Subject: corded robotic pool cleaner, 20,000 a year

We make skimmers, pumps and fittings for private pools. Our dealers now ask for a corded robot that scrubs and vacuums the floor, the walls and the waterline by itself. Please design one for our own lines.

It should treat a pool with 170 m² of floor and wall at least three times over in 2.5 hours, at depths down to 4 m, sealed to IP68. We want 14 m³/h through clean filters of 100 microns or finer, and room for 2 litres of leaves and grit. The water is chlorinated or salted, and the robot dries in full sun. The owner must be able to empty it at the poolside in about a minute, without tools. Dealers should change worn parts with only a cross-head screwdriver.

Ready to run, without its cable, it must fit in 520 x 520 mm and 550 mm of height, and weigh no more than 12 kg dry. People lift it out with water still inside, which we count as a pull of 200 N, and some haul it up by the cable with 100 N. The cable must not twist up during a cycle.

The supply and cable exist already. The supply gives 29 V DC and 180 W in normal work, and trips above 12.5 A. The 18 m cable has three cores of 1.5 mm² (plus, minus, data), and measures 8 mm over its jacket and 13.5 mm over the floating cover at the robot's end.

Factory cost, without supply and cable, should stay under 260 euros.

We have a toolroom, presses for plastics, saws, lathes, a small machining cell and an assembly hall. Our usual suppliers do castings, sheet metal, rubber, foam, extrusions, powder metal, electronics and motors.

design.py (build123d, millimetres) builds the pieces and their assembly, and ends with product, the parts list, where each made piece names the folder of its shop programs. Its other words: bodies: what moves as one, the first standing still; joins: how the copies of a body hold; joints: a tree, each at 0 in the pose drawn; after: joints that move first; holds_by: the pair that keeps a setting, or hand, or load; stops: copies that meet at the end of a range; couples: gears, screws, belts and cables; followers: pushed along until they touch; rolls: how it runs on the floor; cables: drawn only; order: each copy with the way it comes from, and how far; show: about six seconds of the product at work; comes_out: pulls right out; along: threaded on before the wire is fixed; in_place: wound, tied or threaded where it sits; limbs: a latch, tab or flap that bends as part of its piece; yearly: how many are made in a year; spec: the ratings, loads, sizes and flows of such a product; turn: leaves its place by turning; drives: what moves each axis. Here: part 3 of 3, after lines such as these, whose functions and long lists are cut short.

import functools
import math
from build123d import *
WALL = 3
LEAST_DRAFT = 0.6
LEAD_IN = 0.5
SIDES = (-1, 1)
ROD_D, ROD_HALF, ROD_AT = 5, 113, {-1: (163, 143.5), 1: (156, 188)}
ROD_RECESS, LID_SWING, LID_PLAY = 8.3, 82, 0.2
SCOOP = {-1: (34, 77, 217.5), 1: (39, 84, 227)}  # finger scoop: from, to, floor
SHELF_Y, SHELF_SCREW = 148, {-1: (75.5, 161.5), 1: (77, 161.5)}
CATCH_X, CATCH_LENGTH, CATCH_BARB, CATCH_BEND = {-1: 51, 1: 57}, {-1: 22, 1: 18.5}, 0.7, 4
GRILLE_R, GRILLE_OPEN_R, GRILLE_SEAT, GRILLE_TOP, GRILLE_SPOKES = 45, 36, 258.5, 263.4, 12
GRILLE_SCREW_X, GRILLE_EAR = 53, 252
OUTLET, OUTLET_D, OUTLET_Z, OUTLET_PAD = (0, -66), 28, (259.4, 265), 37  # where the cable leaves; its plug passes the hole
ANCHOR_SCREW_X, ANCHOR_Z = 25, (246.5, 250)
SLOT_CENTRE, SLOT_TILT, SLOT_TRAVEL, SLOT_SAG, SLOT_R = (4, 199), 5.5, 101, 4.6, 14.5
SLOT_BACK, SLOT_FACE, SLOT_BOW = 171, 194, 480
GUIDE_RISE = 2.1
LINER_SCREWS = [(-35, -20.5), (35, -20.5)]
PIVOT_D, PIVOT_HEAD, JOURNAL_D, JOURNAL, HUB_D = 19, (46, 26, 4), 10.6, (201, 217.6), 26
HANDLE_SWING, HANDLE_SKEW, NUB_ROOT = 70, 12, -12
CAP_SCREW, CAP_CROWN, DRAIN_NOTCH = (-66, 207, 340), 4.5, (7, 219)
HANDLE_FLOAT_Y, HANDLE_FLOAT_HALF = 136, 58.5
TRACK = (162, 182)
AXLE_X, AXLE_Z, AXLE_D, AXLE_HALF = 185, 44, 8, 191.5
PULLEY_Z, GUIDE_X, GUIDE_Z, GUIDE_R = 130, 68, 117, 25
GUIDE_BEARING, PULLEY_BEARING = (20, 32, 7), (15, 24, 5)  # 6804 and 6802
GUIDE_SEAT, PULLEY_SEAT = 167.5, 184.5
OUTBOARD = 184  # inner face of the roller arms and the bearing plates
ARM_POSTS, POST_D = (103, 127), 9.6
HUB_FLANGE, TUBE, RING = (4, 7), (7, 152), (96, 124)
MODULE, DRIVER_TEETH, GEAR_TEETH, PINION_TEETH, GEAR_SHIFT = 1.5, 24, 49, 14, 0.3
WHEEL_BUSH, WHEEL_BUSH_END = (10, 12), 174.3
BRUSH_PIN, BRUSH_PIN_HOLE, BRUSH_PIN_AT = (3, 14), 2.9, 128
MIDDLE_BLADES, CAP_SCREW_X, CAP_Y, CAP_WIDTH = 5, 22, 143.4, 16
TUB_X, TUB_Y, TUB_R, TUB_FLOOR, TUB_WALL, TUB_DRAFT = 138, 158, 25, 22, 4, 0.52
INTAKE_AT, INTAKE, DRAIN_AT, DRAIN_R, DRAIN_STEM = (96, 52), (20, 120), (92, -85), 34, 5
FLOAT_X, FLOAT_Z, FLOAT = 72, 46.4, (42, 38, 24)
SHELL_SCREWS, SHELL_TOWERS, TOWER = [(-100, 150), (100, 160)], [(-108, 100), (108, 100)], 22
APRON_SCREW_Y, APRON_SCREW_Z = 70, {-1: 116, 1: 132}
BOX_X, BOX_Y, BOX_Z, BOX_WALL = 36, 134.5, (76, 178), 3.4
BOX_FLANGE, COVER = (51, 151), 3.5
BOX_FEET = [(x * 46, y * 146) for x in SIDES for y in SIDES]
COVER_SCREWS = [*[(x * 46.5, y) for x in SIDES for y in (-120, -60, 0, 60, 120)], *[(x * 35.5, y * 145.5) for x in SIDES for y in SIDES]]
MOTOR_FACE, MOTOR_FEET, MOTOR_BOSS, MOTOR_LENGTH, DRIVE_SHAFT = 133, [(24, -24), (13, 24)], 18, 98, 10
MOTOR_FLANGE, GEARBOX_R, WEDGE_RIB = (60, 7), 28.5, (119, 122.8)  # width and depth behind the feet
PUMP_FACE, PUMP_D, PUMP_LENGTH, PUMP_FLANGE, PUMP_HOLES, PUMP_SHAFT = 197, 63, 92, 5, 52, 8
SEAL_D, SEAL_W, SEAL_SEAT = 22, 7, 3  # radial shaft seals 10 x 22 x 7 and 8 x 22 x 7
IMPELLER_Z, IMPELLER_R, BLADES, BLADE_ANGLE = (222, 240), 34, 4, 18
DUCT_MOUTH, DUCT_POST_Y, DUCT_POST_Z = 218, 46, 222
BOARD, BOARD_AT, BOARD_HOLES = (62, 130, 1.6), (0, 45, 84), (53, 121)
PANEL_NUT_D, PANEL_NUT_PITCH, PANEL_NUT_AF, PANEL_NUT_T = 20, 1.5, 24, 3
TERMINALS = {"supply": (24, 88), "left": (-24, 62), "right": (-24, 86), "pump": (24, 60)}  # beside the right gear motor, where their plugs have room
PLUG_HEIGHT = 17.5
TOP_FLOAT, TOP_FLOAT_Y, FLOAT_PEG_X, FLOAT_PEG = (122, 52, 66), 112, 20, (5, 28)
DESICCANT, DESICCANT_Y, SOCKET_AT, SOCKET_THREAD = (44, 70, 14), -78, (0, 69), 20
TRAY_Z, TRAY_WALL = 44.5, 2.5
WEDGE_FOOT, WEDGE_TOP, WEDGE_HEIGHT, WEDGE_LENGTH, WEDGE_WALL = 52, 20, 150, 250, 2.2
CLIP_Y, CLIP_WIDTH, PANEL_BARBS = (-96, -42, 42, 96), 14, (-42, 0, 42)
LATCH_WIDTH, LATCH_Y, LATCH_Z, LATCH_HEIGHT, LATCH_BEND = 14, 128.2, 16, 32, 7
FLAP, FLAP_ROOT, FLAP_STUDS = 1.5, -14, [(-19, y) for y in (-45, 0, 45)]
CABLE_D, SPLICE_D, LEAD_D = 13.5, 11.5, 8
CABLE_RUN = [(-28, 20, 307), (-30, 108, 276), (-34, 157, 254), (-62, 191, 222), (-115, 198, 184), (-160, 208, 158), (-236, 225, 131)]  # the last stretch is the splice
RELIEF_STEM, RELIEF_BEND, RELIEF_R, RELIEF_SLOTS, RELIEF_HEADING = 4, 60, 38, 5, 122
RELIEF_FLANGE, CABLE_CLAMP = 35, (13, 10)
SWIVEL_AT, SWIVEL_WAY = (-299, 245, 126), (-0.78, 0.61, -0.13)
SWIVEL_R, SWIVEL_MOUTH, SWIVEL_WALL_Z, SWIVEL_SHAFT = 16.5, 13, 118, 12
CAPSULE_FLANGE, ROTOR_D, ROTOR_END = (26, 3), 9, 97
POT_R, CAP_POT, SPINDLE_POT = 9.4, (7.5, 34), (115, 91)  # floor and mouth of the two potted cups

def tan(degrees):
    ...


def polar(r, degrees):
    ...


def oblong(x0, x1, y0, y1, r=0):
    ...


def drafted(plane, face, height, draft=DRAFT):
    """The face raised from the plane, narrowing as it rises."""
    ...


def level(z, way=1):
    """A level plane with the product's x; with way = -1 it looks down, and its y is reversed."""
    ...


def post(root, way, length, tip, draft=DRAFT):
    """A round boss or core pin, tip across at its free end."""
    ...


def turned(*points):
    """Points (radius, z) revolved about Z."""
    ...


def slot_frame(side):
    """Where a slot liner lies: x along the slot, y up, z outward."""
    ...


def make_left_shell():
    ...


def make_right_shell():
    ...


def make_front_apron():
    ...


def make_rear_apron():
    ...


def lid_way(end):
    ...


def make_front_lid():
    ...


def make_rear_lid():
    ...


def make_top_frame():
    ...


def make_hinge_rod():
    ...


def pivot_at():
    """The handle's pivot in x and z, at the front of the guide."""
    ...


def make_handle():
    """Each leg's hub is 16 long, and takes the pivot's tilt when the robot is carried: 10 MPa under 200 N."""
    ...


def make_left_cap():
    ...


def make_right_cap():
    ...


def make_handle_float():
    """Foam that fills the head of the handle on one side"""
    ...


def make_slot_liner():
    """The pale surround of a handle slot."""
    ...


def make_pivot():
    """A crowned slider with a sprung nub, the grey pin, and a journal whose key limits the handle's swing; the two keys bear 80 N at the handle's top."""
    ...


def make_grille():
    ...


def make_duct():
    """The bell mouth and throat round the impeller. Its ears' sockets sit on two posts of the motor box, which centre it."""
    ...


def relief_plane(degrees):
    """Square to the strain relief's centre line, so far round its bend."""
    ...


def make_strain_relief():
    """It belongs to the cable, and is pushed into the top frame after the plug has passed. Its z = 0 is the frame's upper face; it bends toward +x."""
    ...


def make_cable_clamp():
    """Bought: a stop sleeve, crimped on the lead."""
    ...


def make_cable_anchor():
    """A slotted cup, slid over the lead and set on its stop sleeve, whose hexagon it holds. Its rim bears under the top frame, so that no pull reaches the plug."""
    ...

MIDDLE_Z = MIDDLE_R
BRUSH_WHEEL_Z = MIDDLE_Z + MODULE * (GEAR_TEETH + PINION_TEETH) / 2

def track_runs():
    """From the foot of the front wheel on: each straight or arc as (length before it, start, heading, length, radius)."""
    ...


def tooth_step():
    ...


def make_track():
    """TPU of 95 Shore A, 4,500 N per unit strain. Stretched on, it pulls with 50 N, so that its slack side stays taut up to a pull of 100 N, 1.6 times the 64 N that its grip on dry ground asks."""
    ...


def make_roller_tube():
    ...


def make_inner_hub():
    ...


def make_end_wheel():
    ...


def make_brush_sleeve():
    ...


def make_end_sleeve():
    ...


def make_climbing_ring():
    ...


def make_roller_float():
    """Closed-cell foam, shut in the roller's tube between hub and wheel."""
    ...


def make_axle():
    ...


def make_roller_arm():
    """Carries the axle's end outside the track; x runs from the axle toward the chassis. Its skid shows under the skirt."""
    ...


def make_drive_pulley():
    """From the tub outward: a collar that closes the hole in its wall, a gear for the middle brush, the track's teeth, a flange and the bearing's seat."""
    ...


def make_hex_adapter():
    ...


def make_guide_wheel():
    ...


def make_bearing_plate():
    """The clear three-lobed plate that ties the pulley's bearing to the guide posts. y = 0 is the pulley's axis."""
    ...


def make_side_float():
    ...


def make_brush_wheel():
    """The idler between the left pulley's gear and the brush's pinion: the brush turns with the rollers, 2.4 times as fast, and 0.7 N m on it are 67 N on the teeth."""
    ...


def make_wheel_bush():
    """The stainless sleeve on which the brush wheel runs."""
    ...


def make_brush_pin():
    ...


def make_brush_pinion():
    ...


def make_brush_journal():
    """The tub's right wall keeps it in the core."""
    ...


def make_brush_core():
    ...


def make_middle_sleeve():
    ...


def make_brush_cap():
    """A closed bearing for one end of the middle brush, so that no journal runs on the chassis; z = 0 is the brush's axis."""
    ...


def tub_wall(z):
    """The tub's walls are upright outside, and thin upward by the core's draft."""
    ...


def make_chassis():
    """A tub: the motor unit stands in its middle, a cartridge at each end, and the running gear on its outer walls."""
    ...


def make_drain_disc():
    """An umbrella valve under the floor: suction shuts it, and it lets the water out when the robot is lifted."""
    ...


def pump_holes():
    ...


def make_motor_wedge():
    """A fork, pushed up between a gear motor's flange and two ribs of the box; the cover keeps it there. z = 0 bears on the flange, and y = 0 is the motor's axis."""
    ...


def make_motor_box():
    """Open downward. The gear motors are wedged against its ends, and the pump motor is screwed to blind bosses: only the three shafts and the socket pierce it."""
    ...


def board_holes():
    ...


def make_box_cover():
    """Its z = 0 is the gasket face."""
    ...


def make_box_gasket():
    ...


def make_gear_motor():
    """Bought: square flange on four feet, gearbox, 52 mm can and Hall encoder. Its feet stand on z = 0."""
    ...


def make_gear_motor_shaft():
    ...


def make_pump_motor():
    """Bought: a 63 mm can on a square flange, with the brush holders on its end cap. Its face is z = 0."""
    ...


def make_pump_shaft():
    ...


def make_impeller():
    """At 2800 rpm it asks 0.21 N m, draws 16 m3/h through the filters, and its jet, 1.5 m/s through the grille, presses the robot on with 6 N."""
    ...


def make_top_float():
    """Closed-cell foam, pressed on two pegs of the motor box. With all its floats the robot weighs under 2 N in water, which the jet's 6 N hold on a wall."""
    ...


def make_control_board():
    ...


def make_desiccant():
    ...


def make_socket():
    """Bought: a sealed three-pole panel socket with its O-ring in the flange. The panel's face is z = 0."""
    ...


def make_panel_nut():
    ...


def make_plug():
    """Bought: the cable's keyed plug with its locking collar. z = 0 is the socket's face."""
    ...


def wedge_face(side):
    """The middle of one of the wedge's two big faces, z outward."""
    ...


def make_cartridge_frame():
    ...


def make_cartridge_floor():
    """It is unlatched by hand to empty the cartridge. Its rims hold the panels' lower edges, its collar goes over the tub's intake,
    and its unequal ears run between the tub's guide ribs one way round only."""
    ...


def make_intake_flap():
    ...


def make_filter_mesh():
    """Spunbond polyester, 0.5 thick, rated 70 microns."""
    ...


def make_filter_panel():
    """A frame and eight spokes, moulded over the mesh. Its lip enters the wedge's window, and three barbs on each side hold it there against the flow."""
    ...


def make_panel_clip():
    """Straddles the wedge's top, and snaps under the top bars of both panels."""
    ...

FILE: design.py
# ---------------------------------------------------------------- cable swivel; z runs from the robot's lead outward


def pot(floor, mouth):
    """The room of a cup in which a lead ends."""
    return post((0, 0, mouth), (0, 0, floor - mouth), abs(mouth - floor), 2 * POT_R, LEAST_DRAFT)


def make_swivel_cap():
    """The lead's stop sleeve bears on the floor of its cup, in which it is potted with its joints to the slip ring. Its skirt is solvent-cemented on the housing."""
    r, mouth, (floor, brim) = SWIVEL_R, SWIVEL_MOUTH, CAP_POT
    with BuildPart() as cap:
        add(turned((LEAD_D / 2 + 1, 0), (6.5, 0), (7.2, 4), (11.5, 6), (12, mouth - 2.5), (r + 1.3, mouth - 2.5), (r + 2.3, mouth - 1.5), (r + 2.5, mouth + 11), (r + 0.15, mouth + 11), (r + 0.03, mouth), (POT_R + 2.6, mouth), (POT_R + 2.3, brim), (LEAD_D / 2, brim), (LEAD_D / 2, floor), (LEAD_D / 2 + 0.08, 2)))
        add(pot(floor, brim), mode=Mode.SUBTRACT)
        with PolarLocations(0, 8):
            add(drafted(level(mouth + 11, -1), oblong(r + 1, r + 3.8, -1.2, 1.2), 12))
    return cap.part


def make_resin(floor, mouth):
    """Poured into a cup, round the lead and its stop sleeve."""
    way = math.copysign(1, mouth - floor)
    with BuildPart() as resin:
        add(pot(floor, mouth))
        add(Pos(Z=min(floor, floor + way * CABLE_CLAMP[1])) * make_cable_clamp(), mode=Mode.SUBTRACT)
        add(post((0, 0, floor), (0, 0, way), CABLE_CLAMP[1], LEAD_D, 0), mode=Mode.SUBTRACT)
        add(make_slip_ring_rotor(), mode=Mode.SUBTRACT)
    return resin.part


def make_cap_resin():
    return make_resin(*CAP_POT)


def make_spindle_resin():
    return make_resin(*SPINDLE_POT)


def make_swivel_housing():
    r, z0, z1, seat = SWIVEL_R, SWIVEL_MOUTH, SWIVEL_WALL_Z, SEAL_D / 2
    taper, tail = (z1 - z0) * tan(LEAST_DRAFT), z1 + WALL + SEAL_W + 1
    with BuildPart() as housing:
        add(turned((r - 2.6, z0), (r, z0), (r - taper, z1), (r - taper - 1.8, z1 + WALL), (seat + 2.5, tail), (seat + LEAD_IN, tail), (seat, tail - LEAD_IN), (seat - 0.08, z1 + WALL), (SWIVEL_SHAFT / 2 + 0.17, z1 + WALL), (SWIVEL_SHAFT / 2 + 0.17, z1), (r - 2.6 - taper, z1)))
    return housing.part


def make_swivel_spindle():
    """The outer cable's stop sleeve and the slip ring's rotor are potted in its cup, whose floor bears on the housing's end."""
    r, z, bore, (floor, brim) = SWIVEL_SHAFT / 2, SWIVEL_WALL_Z - 0.2, LEAD_D / 2, SPINDLE_POT
    with BuildPart() as spindle:
        add(turned((bore, brim), (POT_R + 2.2, brim), (POT_R + 2.5, z), (r + 0.06, z), (r - 0.22, z + 26), (bore + 0.3, z + 26), (bore, floor)))
        add(pot(floor, brim), mode=Mode.SUBTRACT)
    return spindle.part


def make_slip_ring():
    """Bought: a capsule with three sprung contacts."""
    z, (flange, thick), bore = CAP_POT[1], CAPSULE_FLANGE, ROTOR_D / 2 + 0.03
    with BuildPart() as capsule:
        add(turned((0, z), (flange / 2, z), (flange / 2, z + thick), (11, z + thick), (11, z + 50), (bore, z + 50), (bore, z + 30), (0, z + 30)))
    return capsule.part


def make_slip_ring_rotor():
    with BuildPart() as rotor:
        add(post((0, 0, ROTOR_END), (0, 0, -1), ROTOR_END - CAP_POT[1] - 30.1, ROTOR_D, 0))
    return rotor.part


# ---------------------------------------------------------------- standard parts


def make_screw(d, length, head, height, tip):
    """A pan head with a cross recess; tip is the length of the point."""
    r = d / 2
    with BuildPart() as screw:
        add(turned((0, -length), (r * (0.2 if tip > 1 else 0.78), -length), (r, tip - length), (r, 0), (head / 2, 0), (head / 2, 0.55 * height), (0.33 * head, height), (0, height)))
        with BuildSketch(Plane.XY.offset(height)):
            Rectangle(0.55 * head, 0.12 * head)
            Rectangle(0.12 * head, 0.55 * head)
        extrude(amount=-0.55 * height, mode=Mode.SUBTRACT)
    return screw.part


def make_tapping_screw(d, length):
    return make_screw(d, length, {2.9: 5.5, 3.5: 6.6, 4.2: 8}[d], 0.83 * d, 0.8 * d)


def make_machine_screw(length):
    return make_screw(4, length, 8, 3.1, 0.5)


def make_ring(bore, outside, width):
    """A washer, or one ring of a bearing."""
    with BuildPart() as ring:
        with BuildSketch():
            Circle(outside / 2)
            Circle(bore / 2, mode=Mode.SUBTRACT)
        extrude(amount=width)
    return ring.part


def make_bearing(bore, outside, width):
    """The inner and the outer ring."""
    race = round(bore + 0.32 * (outside - bore), 1)
    return make_ring(bore, race, width), make_ring(race + 0.4, outside, width)


def make_shaft_seal(d):
    """A radial seal with two sprung lips, back to back, and grease between them; it stands on z = 0."""
    r, h, w = d / 2, (SEAL_D - d) / 2, SEAL_W
    ring = [(1, 0.9), (0.93, 1), (0.76, 1), (0.72, 0.95), (0.72, 0.6)]
    lip = [(0.32, 0.6), (0.3, 0.76), (0.36, 0.8), (0.36, 0.88), (0.3, 0.95), (0.2, 0.95), (0, 0.82), (0.14, 0.6)]
    half = [*((r + a * h, b * w) for a, b in ring), *((r + a * w, b * w) for a, b in lip)]
    with BuildPart() as seal:
        add(turned(*half, *((a, w - b) for a, b in half[::-1])))
    return seal.part


# ---------------------------------------------------------------- where the pieces lie

CORNERS = [(end, side) for end in SIDES for side in SIDES]  # front left, front right, rear left, rear right
UP, DOWN = (0, 0, 1), (0, 0, -1)
WASHER, NYLON_WASHER = (4.3, 20, 1.2), (4.3, 9, 0.8)


def outward(side, x, z, angle=0):
    """A wheel's place: z points out of that side, and x points angle degrees up from the rear."""
    return Plane((x, 0, z), (-side, 0, 0), (0, side, 0)).location * Rot(Z=angle if side < 0 else 180 - angle)


def facing(at, way):
    return Plane(at, z_dir=way).location


def wheel_angle(wheel):
    """How one of TRACK_WHEELS stands when a gap of it takes the tooth in the middle of its wrap."""
    before, _, heading, wrap, r = track_runs()[0][2 * wheel + 1]
    tooth = round((before + wrap / 2) / tooth_step()) * tooth_step()
    return math.degrees(heading + (tooth - before) / r) - 90


def meshed(angle, teeth, below):
    """How a gear of below teeth stands under one that has a tooth at angle."""
    return 90 + (180 - (angle + 90) * teeth) / below


def idler_angle():
    return meshed(wheel_angle(2), DRIVER_TEETH, GEAR_TEETH)


def middle_place(side):
    return outward(side, 0, MIDDLE_Z, meshed(idler_angle(), GEAR_TEETH, PINION_TEETH))


def brush_pin_place():
    return middle_place(-1) * facing((0, -BRUSH_PIN[1] / 2, BRUSH_PIN_AT), (0, 1, 0))


def cartridge_place(end):
    return Rot(Z=90 - 90 * end) * Pos(INTAKE_AT[0], 0, TRAY_Z + TRAY_WALL)


def pivot_place(side):
    return slot_frame(side) * Pos(side * SLOT_TRAVEL / 2, GUIDE_RISE)


def relief_place():
    return Pos(*OUTLET, OUTLET_Z[1]) * Rot(Z=RELIEF_HEADING)


def swivel_place():
    return facing(SWIVEL_AT, SWIVEL_WAY)


if __name__ == "__main__":
    idler, middles = outward(-1, 0, BRUSH_WHEEL_Z, idler_angle()), [middle_place(s) for s in SIDES]
    rollers = [outward(s, e * AXLE_X, AXLE_Z, wheel_angle(2 - 2 * e)) for e, s in CORNERS]
    pulleys = [outward(s, 0, PULLEY_Z, wheel_angle(2)) for s in SIDES]
    guides = [outward(s, e * GUIDE_X, GUIDE_Z) for e, s in CORNERS]
    drive_faces = [outward(s, 0, PULLEY_Z, 90 + 90 * s) * Pos(Z=MOTOR_FACE) for s in SIDES]
    cartridges = [cartridge_place(e) for e in SIDES]
    panels = [c * wedge_face(s).location for c in cartridges for s in SIDES]
    seal_seat, on_washer = Pos(Z=SEAL_SEAT), Pos(Z=WASHER[2])
    clamps = [Pos(*OUTLET, ANCHOR_Z[0] - CABLE_CLAMP[1]), swivel_place() * Pos(Z=CAP_POT[0]), swivel_place() * Pos(Z=SPINDLE_POT[0] - CABLE_CLAMP[1])]
    inside = lambda half, z: half - tub_wall(z) - 0.04

    screw, long_screw, small_screw, short_screw, board_screw = (make_tapping_screw(*size) for size in ((4.2, 16), (4.2, 38), (3.5, 13), (3.5, 9.5), (2.9, 9.5)))
    washer, cable_clamp, motor_wedge, pump_seal = make_ring(*WASHER), make_cable_clamp(), make_motor_wedge(), make_shaft_seal(PUMP_SHAFT)
    guide_inner, guide_outer = make_bearing(*GUIDE_BEARING)
    pulley_inner, pulley_outer = make_bearing(*PULLEY_BEARING)
    hinge_rod, handle_float, slot_liner, pivot = make_hinge_rod(), make_handle_float(), make_slot_liner(), make_pivot()
    track, axle, roller_arm, side_float = make_track(), make_axle(), make_roller_arm(), make_side_float()
    roller_tube, inner_hub, end_wheel = make_roller_tube(), make_inner_hub(), make_end_wheel()
    brush_sleeve, end_sleeve, climbing_ring = make_brush_sleeve(), make_end_sleeve(), make_climbing_ring()
    drive_pulley, hex_adapter, guide_wheel, bearing_plate = make_drive_pulley(), make_hex_adapter(), make_guide_wheel(), make_bearing_plate()
    roller_float, top_float = make_roller_float(), make_top_float()
    middle_sleeve, brush_cap, drain_disc = make_middle_sleeve(), make_brush_cap(), make_drain_disc()
    gear_motor, gear_motor_shaft, drive_seal = make_gear_motor(), make_gear_motor_shaft(), make_shaft_seal(DRIVE_SHAFT)
    cartridge_frame, cartridge_floor, intake_flap = make_cartridge_frame(), make_cartridge_floor(), make_intake_flap()
    filter_panel, filter_mesh, panel_clip = make_filter_panel(), make_filter_mesh(), make_panel_clip()

    assembly = Compound(children=[
        Location() * make_chassis(),  # Chassis-1
        *[Pos(e * DRAIN_AT[0], e * DRAIN_AT[1], TUB_FLOOR) * drain_disc for e in SIDES],  # Drain disc

        Location() * make_left_shell(),  # Left shell-1
        Location() * make_right_shell(),  # Right shell-1
        *[facing((x, s * inside(TUB_Y, z), z), (0, -s, 0)) * screw for s in SIDES for x, z in SHELL_SCREWS],  # Shell screw
        *[facing((x, s * inside(TUB_Y, z), z), (0, -s, 0)) * long_screw for s in SIDES for x, z in SHELL_TOWERS],  # Fender screw
        Location() * make_front_apron(),  # Front apron-1
        Location() * make_rear_apron(),  # Rear apron-1
        *[facing((e * inside(TUB_X, APRON_SCREW_Z[e]), s * APRON_SCREW_Y, APRON_SCREW_Z[e]), (-e, 0, 0)) * long_screw for e, s in CORNERS],  # Apron screw
        Location() * make_top_frame(),  # Top frame-1
        *[Pos(e * SHELF_SCREW[e][0], s * SHELF_SCREW[e][1], SCOOP[e][2]) * screw for e, s in CORNERS],  # Frame screw
        Location() * make_grille(),  # Grille-1
        *[facing((e * GRILLE_SCREW_X, 0, GRILLE_EAR - 2.5), DOWN) * short_screw for e in SIDES],  # Grille screw
        Location() * make_duct(),  # Duct-1
        *[Pos(0, s * DUCT_POST_Y, DUCT_POST_Z + 2.5) * small_screw for s in SIDES],  # Duct screw
        relief_place() * make_strain_relief(),  # Strain relief-1
        Pos(*OUTLET) * make_cable_anchor(),  # Cable anchor-1
        *[facing((OUTLET[0] + e * ANCHOR_SCREW_X, OUTLET[1], ANCHOR_Z[0]), DOWN) * small_screw for e in SIDES],  # Anchor screw
        *[place * cable_clamp for place in clamps],  # Cable clamp
        Location() * make_front_lid(),  # Front lid-1
        Location() * make_rear_lid(),  # Rear lid-1
        *[outward(-1, e * x, z) * hinge_rod for e, (x, z) in ROD_AT.items()],  # Hinge rod

        Location() * make_handle(),  # Handle-1
        Location() * make_left_cap(),  # Left cap-1
        Location() * make_right_cap(),  # Right cap-1
        *[facing((CAP_SCREW[0], s * (CAP_SCREW[1] - 0.04), CAP_SCREW[2]), (0, -s, 0)) * screw for s in SIDES],  # Cap screw
        *[Pos(Y=s * HANDLE_FLOAT_Y) * Plane.XZ.location * handle_float for s in SIDES],  # Handle float
        *[slot_frame(s) * slot_liner for s in SIDES],  # Slot liner
        *[slot_frame(s) * Pos(*at, SLOT_BACK + WALL) * screw for s in SIDES for at in LINER_SCREWS],  # Liner screw
        *[pivot_place(s) * pivot for s in SIDES],  # Pivot
        *[pivot_place(s) * Pos(Z=JOURNAL[1]) * washer for s in SIDES],  # Pivot washer
        *[pivot_place(s) * Pos(Z=JOURNAL[1]) * on_washer * screw for s in SIDES],  # Pivot screw

        *[Pos(Y=s * sum(TRACK) / 2) * Plane.XZ.location * track for s in SIDES],  # Track
        *[place * drive_pulley for place in pulleys],  # Drive pulley
        *[place * hex_adapter for place in pulleys],  # Hex adapter
        *[place * Pos(Z=PULLEY_SEAT) * pulley_inner for place in pulleys],  # Pulley inner ring
        *[place * Pos(Z=PULLEY_SEAT) * pulley_outer for place in pulleys],  # Pulley outer ring
        *[place * guide_wheel for place in guides],  # Guide wheel
        *[place * Pos(Z=GUIDE_SEAT) * guide_inner for place in guides],  # Guide inner ring
        *[place * Pos(Z=GUIDE_SEAT) * guide_outer for place in guides],  # Guide outer ring
        *[outward(s, 0, PULLEY_Z, 90 + 90 * s) * bearing_plate for s in SIDES],  # Bearing plate
        *[place * Pos(Z=GUIDE_SEAT + GUIDE_BEARING[2] + 2.5) * screw for place in guides],  # Plate screw
        *[outward(s, e * FLOAT_X, FLOAT_Z) * Pos(Z=TUB_Y) * side_float for e, s in CORNERS],  # Side float

        *[outward(-1, e * AXLE_X, AXLE_Z) * axle for e in SIDES],  # Axle
        *[outward(s, e * AXLE_X, AXLE_Z, 90 + 90 * e) * roller_arm for e, s in CORNERS],  # Roller arm
        *[outward(s, e * x, AXLE_Z) * Pos(Z=OUTBOARD + WALL) * screw for e, s in CORNERS for x in ARM_POSTS],  # Arm screw
        *[place * roller_tube for place in rollers],  # Roller tube
        *[place * roller_float for place in rollers],  # Roller float
        *[place * inner_hub for place in rollers],  # Inner hub
        *[place * end_wheel for place in rollers],  # End wheel
        *[place * brush_sleeve for place in rollers],  # Brush sleeve
        *[place * climbing_ring for place in rollers],  # Climbing ring
        *[place * end_sleeve for place in rollers],  # End sleeve

        idler * make_brush_wheel(),  # Brush wheel-1
        idler * make_wheel_bush(),  # Wheel bush-1
        idler * Pos(Z=WHEEL_BUSH_END) * washer,  # Wheel washer-1
        idler * Pos(Z=WHEEL_BUSH_END) * on_washer * screw,  # Wheel screw-1
        middles[0] * make_brush_core(),  # Brush core-1
        middles[0] * make_brush_pinion(),  # Brush pinion-1
        brush_pin_place() * make_brush_pin(),  # Brush pin-1
        middles[1] * make_brush_journal(),  # Brush journal-1
        *[place * middle_sleeve for place in middles],  # Middle sleeve
        *[Pos(0, s * CAP_Y, MIDDLE_Z) * Rot(Z=90 - 90 * s) * brush_cap for s in SIDES],  # Brush cap
        *[facing((e * CAP_SCREW_X, s * CAP_Y, MIDDLE_Z - WALL), DOWN) * screw for e, s in CORNERS],  # Brush screw

        Location() * make_motor_box(),  # Motor box-1
        Pos(Z=BOX_Z[0]) * make_box_gasket(),  # Box gasket-1
        Pos(Z=BOX_Z[0]) * make_box_cover(),  # Box cover-1
        *[facing((x, y, BOX_Z[0] - COVER), DOWN) * small_screw for x, y in COVER_SCREWS],  # Cover screw
        *[Pos(x, y, BOX_Z[0] + COVER) * screw for x, y in BOX_FEET],  # Box screw
        *[face * gear_motor for face in drive_faces],  # Gear motor
        *[place * Pos(Z=MOTOR_FACE) * gear_motor_shaft for place in pulleys],  # Gear motor shaft
        *[face * Pos(Z=-MOTOR_FLANGE[1]) * Rot(Y=180) * motor_wedge for face in drive_faces],  # Motor wedge
        *[face * seal_seat * drive_seal for face in drive_faces],  # Drive seal
        Pos(Z=PUMP_FACE) * make_pump_motor(),  # Pump motor-1
        Pos(Z=PUMP_FACE) * make_pump_shaft(),  # Pump shaft-1
        *[facing((x, y, PUMP_FACE - PUMP_FLANGE), DOWN) * screw for x, y in pump_holes()],  # Motor screw
        *[Pos(Z=PUMP_FACE + k * SEAL_W) * seal_seat * pump_seal for k in range(2)],  # Pump seal
        Pos(Z=IMPELLER_Z[0]) * make_impeller(),  # Impeller-1
        Pos(Z=IMPELLER_Z[1]) * make_ring(*NYLON_WASHER),  # Impeller washer-1
        Pos(Z=IMPELLER_Z[1] + NYLON_WASHER[2]) * make_machine_screw(12),  # Impeller screw-1
        Pos(*BOARD_AT) * make_control_board(),  # Control board-1
        *[Pos(*BOARD_AT) * Pos(x, y, BOARD[2]) * board_screw for x, y in board_holes()],  # Board screw
        Pos(0, DESICCANT_Y, BOX_Z[0]) * make_desiccant(),  # Desiccant-1
        Pos(*SOCKET_AT, BOX_Z[1]) * make_socket(),  # Socket-1
        facing((*SOCKET_AT, BOX_Z[1] - BOX_WALL), DOWN) * make_panel_nut(),  # Socket nut-1
        Pos(*SOCKET_AT, BOX_Z[1] + 15) * make_plug(),  # Plug-1
        *[Pos(0, s * TOP_FLOAT_Y, BOX_Z[1]) * top_float for s in SIDES],  # Top float

        *[place * cartridge_frame for place in cartridges],  # Cartridge frame
        *[place * cartridge_floor for place in cartridges],  # Cartridge floor
        *[place * Pos(Y=INTAKE_AT[1]) * intake_flap for place in cartridges],  # Intake flap
        *[place * filter_panel for place in panels],  # Filter panel
        *[place * filter_mesh for place in panels],  # Filter mesh
        *[place * Pos(0, y, WEDGE_HEIGHT) * Plane.XZ.location * panel_clip for place in cartridges for y in CLIP_Y],  # Panel clip

        swivel_place() * make_swivel_cap(),  # Swivel cap-1
        swivel_place() * make_swivel_housing(),  # Swivel housing-1
        swivel_place() * make_swivel_spindle(),  # Swivel spindle-1
        swivel_place() * make_cap_resin(),  # Cap resin-1
        swivel_place() * make_spindle_resin(),  # Spindle resin-1
        swivel_place() * make_slip_ring(),  # Slip ring-1
        swivel_place() * make_slip_ring_rotor(),  # Slip ring rotor-1
        swivel_place() * Pos(Z=SWIVEL_WALL_Z + WALL) * make_shaft_seal(SWIVEL_SHAFT),  # Swivel seal-1
    ])


# ---------------------------------------------------------------- product


def made(name, material, finish, **more):
    return {name: {"folder": name.lower().replace(" ", "_"), "material": material, "finish": finish, **more}}


def bought(names, what, **more):
    return {name: {"bought": what, **more} for name in names.split(", ")}


def tapped(d, pitch, *holes):
    return [{"male": False, "d": d, "pitch": pitch, "from": a, "to": b} for a, b in holes]


def copies(name, *numbers):
    return [f"{name}-{n}" for n in numbers]


def put(what, way, travel, **more):
    return {"put": [what] if isinstance(what, str) else what, "from": list(way), "travel": travel, **more}


def group(name, first, *steps):
    return {"group": name, "steps": [{"put": [first]}, *steps]}


def across(side):
    return (0, side, 0)


def hinge(name, moves, at, axis, on="frame", **more):
    return {"name": name, "type": "hinge", "on": on, "moves": moves, "at": list(at), "axis": list(axis), **more}


def lead(d, finish, *points):
    return {"d": d, "finish": finish, "through": [["frame", list(at), list(way)] for at, way in points]}


def headed(points):
    """The points between the first and the last, each with the way that a cable runs through it."""
    return [(p, tuple(((Vector(p) - Vector(a)).normalized() + (Vector(b) - Vector(p)).normalized()).normalized())) for a, p, b in zip(points, points[1:], points[2:])]


def limb(name, of, place, low, high, at, axis, most):
    """The box, the root and its axis are given in the piece."""
    at, axis = along(place * facing(at, axis), 0)
    return {"name": name, "of": of, "box": [list(map(min, low, high)), list(map(max, low, high))], "at": list(at), "axis": list(axis), "range": [0, most]}


def catch_limb(name, end, side):
    tip = Vector(end * CATCH_X[end], side * (SHELF_Y - 1.5), SCOOP[end][2] - WALL)
    root = tip + lid_way(end) * CATCH_LENGTH[end]
    return limb(f"{name} {SIDE_NAMES[side]} catch", f"{name.title()} lid-1", Location(), tip + Vector(-12 * end, -3 * side, -9), root + Vector(8 * end, 3 * side, 0), root, lid_way(end).cross(Vector(0, side, 0)), CATCH_BEND)


def latch_limb(n, name, end, side):
    root = (0, side * (LATCH_Y + 1.1), 1)
    low, high = (-LATCH_WIDTH, side * (WEDGE_LENGTH / 2 + 0.2), 1), (LATCH_WIDTH, side * (LATCH_Y + 4), LATCH_HEIGHT + 1)
    return limb(f"{name} {SIDE_NAMES[side * end]} latch", f"Cartridge floor-{n}", cartridge_place(end), low, high, root, (-side, 0, 0), LATCH_BEND)


def plugged(d, finish, at, loop, end, way):
    """A lead inside the motor box: up from its plug on the board, round its service loop, and into its end along way."""
    top = (*at, BOARD_TOP + PLUG_HEIGHT)
    return lead(d, finish, ((*at, BOARD_TOP), UP), (top, UP), *headed([top, *loop, end]), (end, way))


def along(place, z):
    """The point z along a place's axis, and that axis."""
    at = (place * Pos(Z=z)).position
    return tuple(at), tuple((place * Pos(Z=z + 1)).position - at)


WHITE, NAVY, GREY, PALE_BLUE, BLACK = "#eef1f6 plastic", "#141a64 plastic", "#6f7683 plastic", "#7fb6e4 plastic", "black plastic"
IVORY, FINS, STAINLESS = "#e2e0d2 plastic", "#9aa0a8 rubber", {"material": "stainless steel 316", "finish": "stainless steel"}
SIDE_NAMES, END_NAMES = {-1: "left", 1: "right"}, {-1: "front", 1: "rear"}
WHEELS = [(n, f"{END_NAMES[e]} {SIDE_NAMES[s]}", e, s) for n, (e, s) in enumerate(CORNERS, 1)]
FLANKS, ENDS = ([(n, names[k], k) for n, k in enumerate(SIDES, 1)] for names in (SIDE_NAMES, END_NAMES))
ROLLER_PIECES = ("Roller tube", "Inner hub", "End wheel", "Brush sleeve", "Climbing ring", "End sleeve", "Roller float")
SLOT_WAY, SLOT_UP = ((c, 0, s) for c, s in (polar(1, SLOT_TILT), polar(1, 90 + SLOT_TILT)))
PIVOT_AT = (pivot_at()[0], 0, pivot_at()[1])
BOARD_TOP = BOARD_AT[2] + BOARD[2]
RELIEF_TIP = along(relief_place() * relief_plane(RELIEF_BEND).location, 9)
CABLE_WAY = headed([RELIEF_TIP[0], *CABLE_RUN, SWIVEL_AT])
SWIVEL_AXIS = along(swivel_place(), 0)[1]
BRUSH_PIN_WAY = along(brush_pin_place(), 0)[1]
INWARD = [-k for k in SWIVEL_AXIS]
SLACK = [(*SOCKET_AT, BOX_Z[1] + 45), (7, 67, 240), (23, 61, 247), (39, 54, 240), (47, 48, 222), (52, 32, 203), (54, 0, 198), (49, -33, 199), (30, -57, 204), (9, -65, 215), (*OUTLET, ANCHOR_Z[0] - CABLE_CLAMP[1])]
LOOPS = {  # each lets the cover lie 80 off the box while its plug is mated
    "left": [(-30.5, 62, 122), (-31.5, 58, 132), (-31.5, 49, 136), (-31.5, 40, 132), (-31, 36, 121), (-29, 31, 106), (-26, 17, 99.5), (-20, -8, 99), (-14, -28, 99), (-12.3, -37, 102.5)],
    "right": [(-30.5, 86, 122), (-32, 90, 132), (-32, 99, 136), (-32, 108, 132), (-32, 112, 121), (-27, 110, 106), (-18, 101, 99), (-12, 80, 98), (-12, 53, 99), (-12, 43.5, 102.5)],
    "pump": [(30.5, 60, 122), (31, 57, 131), (31, 49, 135), (31, 41, 131), (31, 37, 121), (30, 33, 106), (26, 22, 98), (23, 10, 97), (22, 2.5, 100)],
    "supply": [(30.5, 88, 122), (31, 92, 138), (30, 94, 152), (28, 85, 162), (26, 65, 163), (24, 50, 163), (13, 41, 163), (3, 47, 161), (0, 58, 162)],
}


def roller_half(n, corner, side):
    return group(f"{corner} roller", f"Roller tube-{n}", put(f"Roller float-{n}", across(side), 135), put(f"End wheel-{n}", across(side), 15), *(put(f"{name}-{n}", across(-side), 150) for name in ("End sleeve", "Climbing ring", "Brush sleeve")), put(f"Inner hub-{n}", across(-side), 18))


def clips(n):
    return copies("Panel clip", *range(4 * n - 3, 4 * n + 1))


def cartridge(n, name, end):
    pair = (2 * n - 1, 2 * n)
    ways = [along(cartridge_place(end) * wedge_face(s).location, 0)[1] for s in SIDES]
    return [
        *(group(f"panel {k}", f"Filter mesh-{k}", put(f"Filter panel-{k}", way, 8)) for k, way in zip(pair, ways)),
        group(f"{name} floor", f"Cartridge floor-{n}", put(f"Intake flap-{n}", UP, 10)),
        group(
            f"{name} cartridge", f"Cartridge frame-{n}", *(put(f"@panel {k}", way, 10) for k, way in zip(pair, ways)), put(clips(n), UP, 20),
            put(f"@{name} floor", DOWN, 35),
        ),
    ]


product = {
    "name": "Robotic pool cleaner",
    "yearly": 20000,
    "pieces": {
        **made("Chassis", "ABS", "#3a3f4a plastic"),
        **made("Drain disc", "rubber EPDM", "black rubber"),
        **made("Left shell", "ASA", WHITE),
        **made("Right shell", "ASA", WHITE),
        **made("Front apron", "ASA", WHITE),
        **made("Rear apron", "ASA", WHITE),
        **made("Front lid", "ASA", WHITE),
        **made("Rear lid", "ASA", WHITE),
        **made("Hinge rod", "stainless steel 316", "chrome"),
        **made("Top frame", "ASA", NAVY),
        **made("Grille", "ASA", NAVY),
        **made("Duct", "ABS", BLACK),
        **made("Strain relief", "rubber EPDM", "black rubber"),
        **made("Cable anchor", "acetal (POM)", BLACK),
        **made("Handle", "ASA", GREY),
        **made("Left cap", "ASA", PALE_BLUE),
        **made("Right cap", "ASA", PALE_BLUE),
        **made("Handle float", "foam", "white foam"),
        **made("Slot liner", "acetal (POM)", "#d3d8e0 plastic"),
        **made("Pivot", "acetal (POM)", GREY),
        **made("Track", "TPU", "#b5ae92 rubber"),
        **made("Drive pulley", "acetal (POM)", IVORY),
        **made("Hex adapter", "sintered stainless steel", "stainless steel"),
        **made("Guide wheel", "acetal (POM)", IVORY),
        **made("Bearing plate", "PC", "clear"),
        **made("Side float", "foam", "white foam"),
        **made("Axle", "stainless steel 316", "stainless steel"),
        **made("Roller arm", "acetal (POM)", WHITE),
        **made("Roller tube", "PP", GREY),
        **made("Roller float", "foam", "white foam"),
        **made("Inner hub", "acetal (POM)", WHITE),
        **made("End wheel", "acetal (POM)", WHITE),
        **made("Brush sleeve", "rubber EPDM", FINS),
        **made("End sleeve", "rubber EPDM", FINS),
        **made("Climbing ring", "foam", "#565c72 foam"),  # open PVA sponge, which soaks; the floats are closed-cell
        **made("Brush wheel", "acetal (POM)", IVORY),
        **made("Wheel bush", "stainless steel 316", "stainless steel"),
        **made("Brush pinion", "PA6-GF30", BLACK),
        **made("Brush journal", "acetal (POM)", IVORY),
        **made("Brush core", "PVC", GREY),
        **made("Middle sleeve", "rubber EPDM", FINS),
        **made("Brush cap", "acetal (POM)", BLACK),
        **made("Motor box", "PP-GF30", BLACK),
        **made("Motor wedge", "PP-GF30", BLACK),
        **made("Box cover", "PP-GF30", BLACK),
        **made("Box gasket", "rubber EPDM", "black rubber"),
        **made("Top float", "foam", "white foam"),
        **made("Impeller", "PA6-GF30", BLACK),
        **made("Control board", "FR4", "green"),
        **made("Cartridge frame", "PP", "#c9ced6 plastic"),
        **made("Cartridge floor", "PP", "#c9ced6 plastic"),
        **made("Intake flap", "rubber EPDM", "black rubber"),
        **made("Filter panel", "PP", WHITE),
        **made("Filter mesh", "fabric", "white fabric"),
        **made("Panel clip", "acetal (POM)", PALE_BLUE),
        **made("Swivel cap", "ASA", WHITE),
        **made("Swivel housing", "ASA", "#e3ebe2 plastic"),
        **made("Swivel spindle", "PBT-GF30", WHITE),  # the potting resin bonds to it
        **bought("Gear motor", "DC gear motor 60 mm, 24 V 40 W, 50:1, 80 rpm, 3 N m, with Hall encoder", material="steel", finish="zinc steel", grams=820),
        **bought("Gear motor shaft", "DC gear motor 60 mm, 24 V 40 W, 50:1, 80 rpm, 3 N m, with Hall encoder", grams=30, **STAINLESS),
        **bought("Pump motor", "brushed DC motor 63 mm, 24 V 100 W, 2800 rpm, 0.25 N m, with thermal cut-out", material="steel", finish="zinc steel", grams=1100),
        **bought("Pump shaft", "brushed DC motor 63 mm, 24 V 100 W, 2800 rpm, 0.25 N m, with thermal cut-out", grams=50, threads=tapped(4, 0.7, ([0, 0, IMPELLER_Z[1] - PUMP_FACE - WALL], [0, 0, IMPELLER_Z[1] - PUMP_FACE - 15])), **STAINLESS),
        **bought("Drive seal", "twin-lip rotary shaft seal 10 x 22 x 7, nbr, stainless springs, 0.5 bar", material="rubber NBR", finish="black rubber", grams=4.6),
        **bought("Pump seal", "twin-lip rotary shaft seal 8 x 22 x 7, nbr, stainless springs, 0.5 bar", material="rubber NBR", finish="black rubber", grams=4.8),
        **bought("Swivel seal", "twin-lip rotary shaft seal 12 x 22 x 7, nbr, stainless springs, 0.5 bar", material="rubber NBR", finish="black rubber", grams=4.2),
        **bought("Slip ring, Slip ring rotor", "capsule slip ring 22 mm, 3 ways, 20 A", material="ABS", finish=BLACK, grams=15),
        **bought("Socket", "panel socket M20, 3 poles, 20 A, IP68", material="PA6", finish=BLACK, grams=14, threads=[{"male": True, "d": SOCKET_THREAD, "pitch": 1.5, "from": [0, 0, 0], "to": [0, 0, -10]}, {"male": True, "d": SOCKET_THREAD, "pitch": 1.5, "from": [0, 0, 3], "to": [0, 0, 15]}]),
        **bought("Socket nut", "thin panel nut M20x1.5, hexagon 24, 3 thick, brass", material="brass", finish="nickel", grams=5.27, threads=tapped(PANEL_NUT_D, PANEL_NUT_PITCH, ([0, 0, 0], [0, 0, PANEL_NUT_T]))),
        **bought("Plug", "keyed cable plug M20 with locking collar, 3 poles, 20 A, IP68", material="PA6", finish=BLACK, grams=22, threads=tapped(SOCKET_THREAD, 1.5, ([0, 0, -11], [0, 0, 0]))),
        **bought("Cable clamp", "crimped stop sleeve for 8 mm cable, 13 x 10, stainless", grams=7, **STAINLESS),
        **bought("Cap resin, Spindle resin", "polyurethane potting resin, 6 ml", material="resin", finish=BLACK, grams=7),
        **bought("Brush pin", "ISO2338 3x14", **STAINLESS),
        **bought("Desiccant", "silica gel bag, 30 g", material="felt", finish="white fabric", grams=30),
        **bought("Guide inner ring, Guide outer ring", "BEARING 6804", finish="stainless steel"),  # both sizes in the stainless, sealed kind
        **bought("Pulley inner ring, Pulley outer ring", "BEARING 6802", finish="stainless steel"),
        **bought("Shell screw, Frame screw, Cap screw, Liner screw, Pivot screw, Plate screw, Arm screw, Wheel screw, Brush screw, Box screw, Motor screw", "TAPPING 4.2x16", **STAINLESS),
        **bought("Fender screw, Apron screw", "TAPPING 4.2x38", **STAINLESS),
        **bought("Duct screw, Cover screw, Anchor screw", "TAPPING 3.5x13", **STAINLESS),
        **bought("Grille screw", "TAPPING 3.5x9.5", **STAINLESS),
        **bought("Board screw", "TAPPING 2.9x9.5", **STAINLESS),
        **bought("Impeller screw", "ISO7045 M4x12", **STAINLESS),  # with a thread-locking patch
        **bought("Impeller washer", "NYLON M4"),
        **bought("Pivot washer, Wheel washer", "penny washer M4, 20 x 1.2, A4 stainless", grams=2.8, **STAINLESS),
    },
    "bodies": {
        "frame": ["Chassis-1"],
        **{f"{side} drive": [f"{name}-{n}" for name in ("Gear motor shaft", "Hex adapter", "Drive pulley", "Pulley inner ring")] for n, side, _ in FLANKS},
        **{f"{corner} guide": [f"Guide wheel-{n}", f"Guide outer ring-{n}"] for n, corner, _, _ in WHEELS},
        **{f"{corner} roller": [f"{name}-{n}" for name in ROLLER_PIECES] for n, corner, _, _ in WHEELS},
        "brush wheel": ["Brush wheel-1"],
        "middle brush": ["Brush core-1", "Brush pinion-1", "Brush pin-1", "Brush journal-1", *copies("Middle sleeve", 1, 2)],
        "impeller": ["Pump shaft-1", "Impeller-1", "Impeller washer-1", "Impeller screw-1"],
        "pivots": [f"{name}-{n}" for name in ("Pivot", "Pivot washer", "Pivot screw") for n in (1, 2)],
        "handle": ["Handle-1", "Left cap-1", "Right cap-1", *copies("Cap screw", 1, 2), *copies("Handle float", 1, 2)],
        **{f"{name} lid": [f"{name.title()} lid-1", f"Hinge rod-{n}"] for n, name, _ in ENDS},
        **{f"{name} cartridge": [f"Cartridge frame-{n}", *clips(n), *(f"{piece}-{k}" for piece in ("Filter panel", "Filter mesh") for k in (2 * n - 1, 2 * n))] for n, name, _ in ENDS},
        **{f"{name} floor": [f"Cartridge floor-{n}", f"Intake flap-{n}"] for n, name, _ in ENDS},
        "swivel": ["Swivel spindle-1", "Slip ring rotor-1", "Spindle resin-1", "Cable clamp-3"],
    },
    "joins": [
        *([f"Drain disc-{n}", "Chassis-1", "snap"] for n in (1, 2)),
        ["Strain relief-1", "Top frame-1", "snap"],
        *([f"{name.title()} lid-1", f"Hinge rod-{n}", "snap"] for n, name, _ in ENDS),
        *([f"Drive seal-{n}", "Motor box-1", "press"] for n in (1, 2)),
        *([f"Pump seal-{n}", "Motor box-1", "press"] for n in (1, 2)),
        ["Desiccant-1", "Box cover-1", "press"],
        *([f"Pulley inner ring-{n}", f"Drive pulley-{n}", "press"] for n in (1, 2)),
        *([f"Guide outer ring-{n}", f"Guide wheel-{n}", "snap"] for n in range(1, 5)),
        *([f"Side float-{n}", "Chassis-1", "press"] for n in range(1, 5)),
        *([f"Handle float-{n}", "Handle-1", "press"] for n in (1, 2)),
        *([f"Top float-{n}", "Motor box-1", "press"] for n in (1, 2)),
        *([f"{name}-{n}", f"Roller tube-{n}", "snap"] for name in ROLLER_PIECES[1:3] for n in range(1, 5)),
        *([f"{name}-{n}", f"Roller tube-{n}", "press"] for name in ROLLER_PIECES[3:6] for n in range(1, 5)),
        *([name, "Brush core-1", "press"] for name in ("Brush pinion-1", "Brush pin-1", "Brush journal-1", *copies("Middle sleeve", 1, 2))),
        *([f"Intake flap-{n}", f"Cartridge floor-{n}", "snap"] for n in (1, 2)),
        *([f"Filter panel-{n}", f"Filter mesh-{n}", "overmould"] for n in range(1, 5)),
        *([f"Filter panel-{n}", f"Cartridge frame-{(n + 1) // 2}", "snap"] for n in range(1, 5)),
        *([clip, f"Filter panel-{k}", "snap"] for n in (1, 2) for clip in clips(n) for k in (2 * n - 1, 2 * n)),
        ["Swivel cap-1", "Swivel housing-1", "glue"],
        ["Swivel seal-1", "Swivel housing-1", "press"],
        *([name, "Cap resin-1", "glue"] for name in ("Swivel cap-1", "Slip ring-1", "Cable clamp-2")),
        *([name, "Spindle resin-1", "glue"] for name in ("Swivel spindle-1", "Slip ring rotor-1", "Cable clamp-3")),
    ],
    "joints": [
        *(hinge(f"{side} drive", f"{side} drive", (0, s * TRACK[0], PULLEY_Z), across(-1)) for _, side, s in FLANKS),
        *(hinge(f"{corner} guide", f"{corner} guide", (e * GUIDE_X, s * GUIDE_SEAT, GUIDE_Z), across(-1)) for _, corner, e, s in WHEELS),
        *(hinge(f"{corner} roller", f"{corner} roller", (e * AXLE_X, s * RING[0], AXLE_Z), across(-1)) for _, corner, e, s in WHEELS),
        hinge("brush wheel", "brush wheel", (0, -TRACK[0], BRUSH_WHEEL_Z), across(-1)),
        hinge("middle brush", "middle brush", (0, 0, MIDDLE_Z), across(-1)),
        hinge("impeller", "impeller", (0, 0, IMPELLER_Z[0]), UP),
        {"name": "handle setting", "type": "turn-slide", "on": "frame", "moves": "pivots", "at": list(PIVOT_AT), "axis": list(SLOT_WAY), "about": list(SLOT_UP), "range": {"slide": [0, SLOT_TRAVEL], "turn": [-HANDLE_SKEW, HANDLE_SKEW]}, "after": {"handle setting.slide": SLOT_TRAVEL / 2}, "holds_by": ["Pivot-1", "Slot liner-1"]},
        hinge("handle", "handle", PIVOT_AT, across(1), on="pivots", range=[-HANDLE_SWING, HANDLE_SWING], holds_by="posed"),  # free between its stops; in water its floats stand it up
        *(hinge(f"{name} lid", f"{name} lid", (e * ROD_AT[e][0], 0, ROD_AT[e][1]), across(e), range=[0, LID_SWING], holds_by=[f"{name.title()} lid-1", "Top frame-1"], after={f"{name} {side} catch": CATCH_BEND for _, side, _ in FLANKS}) for _, name, e in ENDS),
        *({"name": f"{name} cartridge", "type": "slide", "on": "frame", "moves": f"{name} cartridge", "at": [e * INTAKE_AT[0], 0, TRAY_Z], "axis": list(UP), "range": [0, 230], "comes_out": True, "holds_by": "hand", "after": {f"{name} lid": LID_SWING, "handle": -e * HANDLE_SWING}} for _, name, e in ENDS),
        *({"name": f"{name} floor", "type": "slide", "on": f"{name} cartridge", "moves": f"{name} floor", "at": [e * INTAKE_AT[0], 0, TRAY_Z], "axis": list(DOWN), "range": [0, 35], "comes_out": True, "holds_by": [f"Cartridge floor-{n}", f"Cartridge frame-{n}"],
           "after": {f"{name} lid": LID_SWING, "handle": -e * HANDLE_SWING, f"{name} cartridge": 230, **{f"{name} {side} latch": LATCH_BEND for _, side, _ in FLANKS}}} for n, name, e in ENDS),
        hinge("swivel", "swivel", SWIVEL_AT, SWIVEL_AXIS),
    ],
    "limbs": [
        *(catch_limb(name, e, s) for _, name, e in ENDS for s in SIDES),
        *(latch_limb(n, name, e, s) for n, name, e in ENDS for s in SIDES),
        *(limb(f"{side} detent", f"Pivot-{n}", pivot_place(s), (NUB_ROOT, -PIVOT_HEAD[1] / 2 - 2, 160), (NUB_ROOT + 15, -PIVOT_HEAD[1] / 2 + 2.5, 172), (NUB_ROOT, -PIVOT_HEAD[1] / 2 + 1, 169), UP, 5) for n, side, s in FLANKS),
        *(limb(f"{name} flap", f"Intake flap-{n}", cartridge_place(e) * Pos(Y=INTAKE_AT[1]), (FLAP_ROOT, -70, -0.1), (20, 70, FLAP + 0.1), (FLAP_ROOT, 0, FLAP / 2), across(-1), 55) for n, name, e in ENDS),
    ],
    "followers": [{"joint": f"{side} detent", "between": [f"Pivot-{n}", f"Slot liner-{n}"], "toward": -1} for n, side, _ in FLANKS],
    "stops": [{"joint": "handle", "at": k * HANDLE_SWING, "between": ["Handle-1", "Pivot-1"]} for k in SIDES],
    "couples": [
        *({"follows": f"{corner} roller", "drive": f"{SIDE_NAMES[s]} drive", "between": [f"End wheel-{n}", f"Drive pulley-{2 - n % 2}"], "belt": f"Track-{2 - n % 2}"} for n, corner, _, s in WHEELS),
        *({"follows": f"{corner} guide", "drive": f"{SIDE_NAMES[s]} drive", "between": [f"Guide wheel-{n}", f"Drive pulley-{2 - n % 2}"], "belt": f"Track-{2 - n % 2}", "crossed": True} for n, corner, _, s in WHEELS),
        {"follows": "brush wheel", "drive": "left drive", "ratio": -DRIVER_TEETH / GEAR_TEETH, "between": ["Brush wheel-1", "Drive pulley-1"]},
        {"follows": "middle brush", "drive": "brush wheel", "ratio": -GEAR_TEETH / PINION_TEETH, "between": ["Brush pinion-1", "Brush wheel-1"]},
    ],
    "drives": [
        *({"joint": f"{side} drive", "by": [f"Gear motor-{n}", f"Gear motor shaft-{n}"], "rated": 3, "peak": 5.7, "speed": 480} for n, side, _ in FLANKS),
        {"joint": "impeller", "by": ["Pump motor-1", "Pump shaft-1"], "rated": 0.25, "peak": 0.6, "speed": 16800},
    ],
    "rolls": {"along": [-1, 0, 0], "wheels": [[f"{corner} roller", f"Climbing ring-{n}"] for n, corner, _, _ in WHEELS], "driven_by": "front left roller"},
    # Rails: the poolside supply gives 29 V and up to 12.5 A, above which it trips. The robot draws 6 A in normal work, and 10.7 A at most: the pump at 4.2 A and both tracks at their limit.
    # At that the 18 m of 1.5 mm2 drop 4.5 V and leave the motors their 24 V, to which they are pulsed down otherwise. Slip ring, plug, socket and the board's inlet bear 20 A.
    # Pump and tracks each have a 6.3 A fuse, which the supply can open; 5 V, 0.1 A and 3.3 V, 0.1 A come from regulators on the board.
    # The supply's switch is the stop: it cuts the rail. The third core carries its commands to the controller.
    # Each gear motor: an H-bridge that limits it to 3.2 A, and two inputs for its Hall encoder, by a six-core lead. The encoder tells a stall, which is ended within a second.
    # Pump: a MOSFET, with a shunt for its soft start and its dry-run stop, by a red and a black wire. It starts while the tracks stand; its 10 A then take 4 A from the rail, at 40% duty.
    "cables": [
        lead(LEAD_D, "black rubber", (SLACK[0], UP), *headed(SLACK), (SLACK[-1], UP), along(relief_place(), -2)),  # its slack lets the top frame be lifted off the plug
        lead(CABLE_D, "#1d5f8f rubber", along(relief_place(), -2), along(relief_place(), RELIEF_STEM), along(relief_place() * relief_plane(RELIEF_BEND).location, 0), RELIEF_TIP, *CABLE_WAY[:-1]),
        lead(SPLICE_D, "black rubber", *CABLE_WAY[-2:]),
        lead(LEAD_D, "black rubber", CABLE_WAY[-1], along(swivel_place(), 0), along(swivel_place(), CAP_POT[1])),
        # The cable runs on for 18 m to the supply; only its start is drawn
        {"d": LEAD_D, "finish": "#1d5f8f rubber", "through": [["swivel", *map(list, along(swivel_place(), z))] for z in (ROTOR_END, SWIVEL_WALL_Z + 70)]},
        plugged(4, "black rubber", TERMINALS["supply"], LOOPS["supply"], (*SOCKET_AT, BOX_Z[1] - 10), (0, 0.8, 0.6)),
        *(plugged(3.4, "grey rubber", TERMINALS[side], LOOPS[side], (-12, s * 40, 110.4), UP) for _, side, s in FLANKS),
        *(plugged(2.4, finish, (TERMINALS["pump"][0] + k, TERMINALS["pump"][1] + k), [(x + k, y, z) for x, y, z in LOOPS["pump"]], (22 + 2 * k, 0, PUMP_FACE - PUMP_LENGTH + 1), UP) for k, finish in ((1.4, "red rubber"), (-1.4, "black rubber"))),
    ],
    "order": [
        group("box floor", "Box cover-1", put("Control board-1", UP, 10), put(copies("Board screw", *range(1, 7)), UP, 12), put("Desiccant-1", UP, 15)),
        group(
            "motor unit", "Motor box-1", put("Socket-1", UP, 15), put("Socket nut-1", DOWN, 105),
            *(step for n, _, s in FLANKS for step in (
                {"put": [f"Gear motor-{n}", f"Gear motor shaft-{n}"], "path": [[0, -24 * s, 0], [0, 0, -95]]},
                put(f"Motor wedge-{n}", DOWN, 90), put(f"Drive seal-{n}", across(s), 22),
            )),
            put(["Pump motor-1", "Pump shaft-1"], DOWN, 170), put(copies("Motor screw", 1, 2, 3, 4), DOWN, 135), put("Pump seal-1", UP, 40), put("Pump seal-2", UP, 40),
            put("Box gasket-1", DOWN, 6), put("@box floor", DOWN, 20), put(copies("Cover screw", *range(1, len(COVER_SCREWS) + 1)), DOWN, 16),
            put("Impeller-1", UP, 20), put("Impeller washer-1", UP, 5), put("Impeller screw-1", UP, 15), put("Duct-1", UP, 30), put(copies("Duct screw", 1, 2), UP, 50),
        ),
        *(group(f"{side} stub", name, put(f"Brush cap-{n}", across(-s), 35)) for (n, side, s), name in zip(FLANKS, ("Brush pinion-1", "Brush journal-1"))),
        group(
            "middle brush", "Brush core-1", put("@left stub", across(-1), 18), put("Brush pin-1", BRUSH_PIN_WAY, 16),
            put("Middle sleeve-1", across(1), 275), put("Middle sleeve-2", across(1), 140), put("@right stub", across(1), 18),
        ),
        *(roller_half(n, corner, s) for n, corner, _, s in WHEELS),
        *(group(f"{name} axle", f"Axle-{n}", *(put(f"@{name} {side} roller", across(s), 195) for _, side, s in FLANKS)) for n, name, _ in ENDS),
        *(group(f"{side} pulley", f"Drive pulley-{n}", put([f"Pulley inner ring-{n}", f"Pulley outer ring-{n}"], across(s), 8)) for n, side, s in FLANKS),
        *(group(f"{corner} guide", f"Guide wheel-{n}", put([f"Guide inner ring-{n}", f"Guide outer ring-{n}"], across(s), 18)) for n, corner, _, s in WHEELS),
        *(group(f"{side} liner", f"Slot liner-{n}", put(f"Pivot-{n}", across(-s), 60)) for n, side, s in FLANKS),

        group(
            "top", "Top frame-1", put("Grille-1", DOWN, 130), put(copies("Grille screw", 1, 2), DOWN, 16),
            put("Strain relief-1", UP, 22), put("Cable anchor-1", DOWN, 16), put(copies("Anchor screw", 1, 2), DOWN, 16), put("Cable clamp-1", DOWN, 12),
        ),
        group("handle", "Handle-1", *(step for n, side, s in FLANKS for step in (
            put(f"Handle float-{n}", across(s), 160), put(f"@{side} liner", across(-s), 25), put(f"Pivot washer-{n}", across(s), 20), put(f"Pivot screw-{n}", across(s), 30),
            put(f"{side.title()} cap-1", across(s), 35), put(f"Cap screw-{n}", across(-s), 22),
        ))),
        *(step for n, name, e in ENDS for step in cartridge(n, name, e)),
        group("spindle", "Swivel spindle-1", put("Cable clamp-3", INWARD, 28), {"put": ["Spindle resin-1"], "in_place": "poured"}, put(["Slip ring-1", "Slip ring rotor-1"], INWARD, 10)),
        group(
            "swivel", "Swivel cap-1", put("Cable clamp-2", SWIVEL_AXIS, 30), {"put": ["Cap resin-1"], "in_place": "poured"}, put("@spindle", SWIVEL_AXIS, 10),
            put("Swivel housing-1", SWIVEL_AXIS, 135), put("Swivel seal-1", SWIVEL_AXIS, 28),
        ),
        {"put": ["Chassis-1"]},
        put(copies("Drain disc", 1, 2), DOWN, 10),
        put("@middle brush", DOWN, 40), put(copies("Brush screw", 1, 2, 3, 4), DOWN, 20),
        *(put(f"{name}-1", across(-1), 30) for name in ("Wheel bush", "Brush wheel", "Wheel washer", "Wheel screw")),
        *(step for n, name, e in ENDS for step in (put(f"@{name} axle", (e, 0, 0), 60), put(f"{name.title()} apron-1", (e, 0, 0), 80), put(copies("Apron screw", 2 * n - 1, 2 * n), (-e, 0, 0), 45), put(f"Hinge rod-{n}", (e, 0, 0), 20))),
        put("@motor unit", UP, 190), put(copies("Box screw", 1, 2, 3, 4), UP, 20), put(copies("Top float", 1, 2), UP, 80),
        *(step for n, side, s in FLANKS for step in (
            put(copies("Side float", n, n + 2), across(s), 40), put(f"Track-{n}", across(s), 40),
            put(f"Hex adapter-{n}", across(s), 55), put(f"@{side} pulley", across(s), 40), *(put(f"@{end} {side} guide", across(s), 40) for _, end, _ in ENDS),
            put(copies("Roller arm", n, n + 2), across(s), 15), put(copies("Arm screw", 2 * n - 1, 2 * n, 2 * n + 3, 2 * n + 4), across(s), 20),
            put(f"Bearing plate-{n}", across(s), 25), put(copies("Plate screw", n, n + 2), across(s), 35),
        )),
        put("@handle", UP, 100), *(put(copies("Liner screw", 2 * n - 1, 2 * n), across(s), 70) for n, _, s in FLANKS),
        *(step for n, side, s in FLANKS for step in (
            {"put": [f"{side.title()} shell-1"], "path": [[0, 12 * s, 0], [0, 0, -3], [0, 130 * s, 0]]},  # in under the handle's leg
            put([*copies("Shell screw", 2 * n - 1, 2 * n), *copies("Fender screw", 2 * n - 1, 2 * n)], across(-s), 45),
        )),
        put("Plug-1", UP, 90), {"put": ["@top"], "path": [[0, 0, 112], [400, 0, 0]]}, put(copies("Frame screw", 1, 2, 3, 4), UP, 50),
        *(step for _, name, e in ENDS for step in ({"put": [f"@{name} cartridge"], "path": [[0, 0, 190 if e < 0 else 230], [200 * e, 0, 0]]}, put(f"{name.title()} lid-1", tuple(lid_way(e)), 90))),
        put("@swivel", SWIVEL_AXIS, 20),
    ],
    "show": [
        {"move": {"left drive": 540, "right drive": 540, "impeller": 1800, "front flap": 50, "rear flap": 50}, "seconds": 1.4, "steady": True},
        {"move": {"left drive": 180, "right drive": 180, "impeller": 2880, "swivel": 180}, "seconds": 0.9, "steady": True},
        {"move": {"handle": HANDLE_SWING, "front flap": 0, "rear flap": 0, "front left catch": CATCH_BEND, "front right catch": CATCH_BEND}, "seconds": 0.6},
        {"move": {"front lid": LID_SWING}, "seconds": 0.6},
        {"move": {"front cartridge": 230, "front left latch": LATCH_BEND, "front right latch": LATCH_BEND}, "seconds": 0.6},
        {"move": {"front floor": 35}, "seconds": 0.3},
        {"move": {"front floor": 0}, "seconds": 0.3},
        {"move": {"front cartridge": 0, "front left latch": 0, "front right latch": 0}, "seconds": 0.5},
        {"move": {"front lid": 0}, "seconds": 0.5},
        {"move": {"handle": 0, "front left catch": 0, "front right catch": 0}, "seconds": 0.4},
        {"move": {"handle setting.slide": SLOT_TRAVEL / 2}, "seconds": 0.4},
        {"move": {"handle setting.turn": HANDLE_SKEW}, "seconds": 0.3},
    ],
    "spec": {
        "grams": 10500, "volts": 29, "watts": 180, "ip": 68,
        "flows": [{"of": "water", "bar": 0.05, "in": [e * INTAKE_AT[0], e * INTAKE_AT[1], TUB_FLOOR + 5], "out": [20, 20, GRILLE_SEAT - 6], "open": {f"{name} flap": 55}, "bore": 8} for _, name, e in ENDS],
        "loads": [
            {"on": "Handle-1", "newtons": 200, "way": list(UP), "at": [-77, 0, 400]},  # lifted out with water in it
            {"on": "Cable anchor-1", "newtons": 100, "way": list(UP), "at": [*OUTLET, ANCHOR_Z[0]]},  # hauled to the surface by its cable
            {"joint": "middle brush", "newton_metres": 0.7},  # scrubbing over twigs and a drain cover
        ],
    },
}
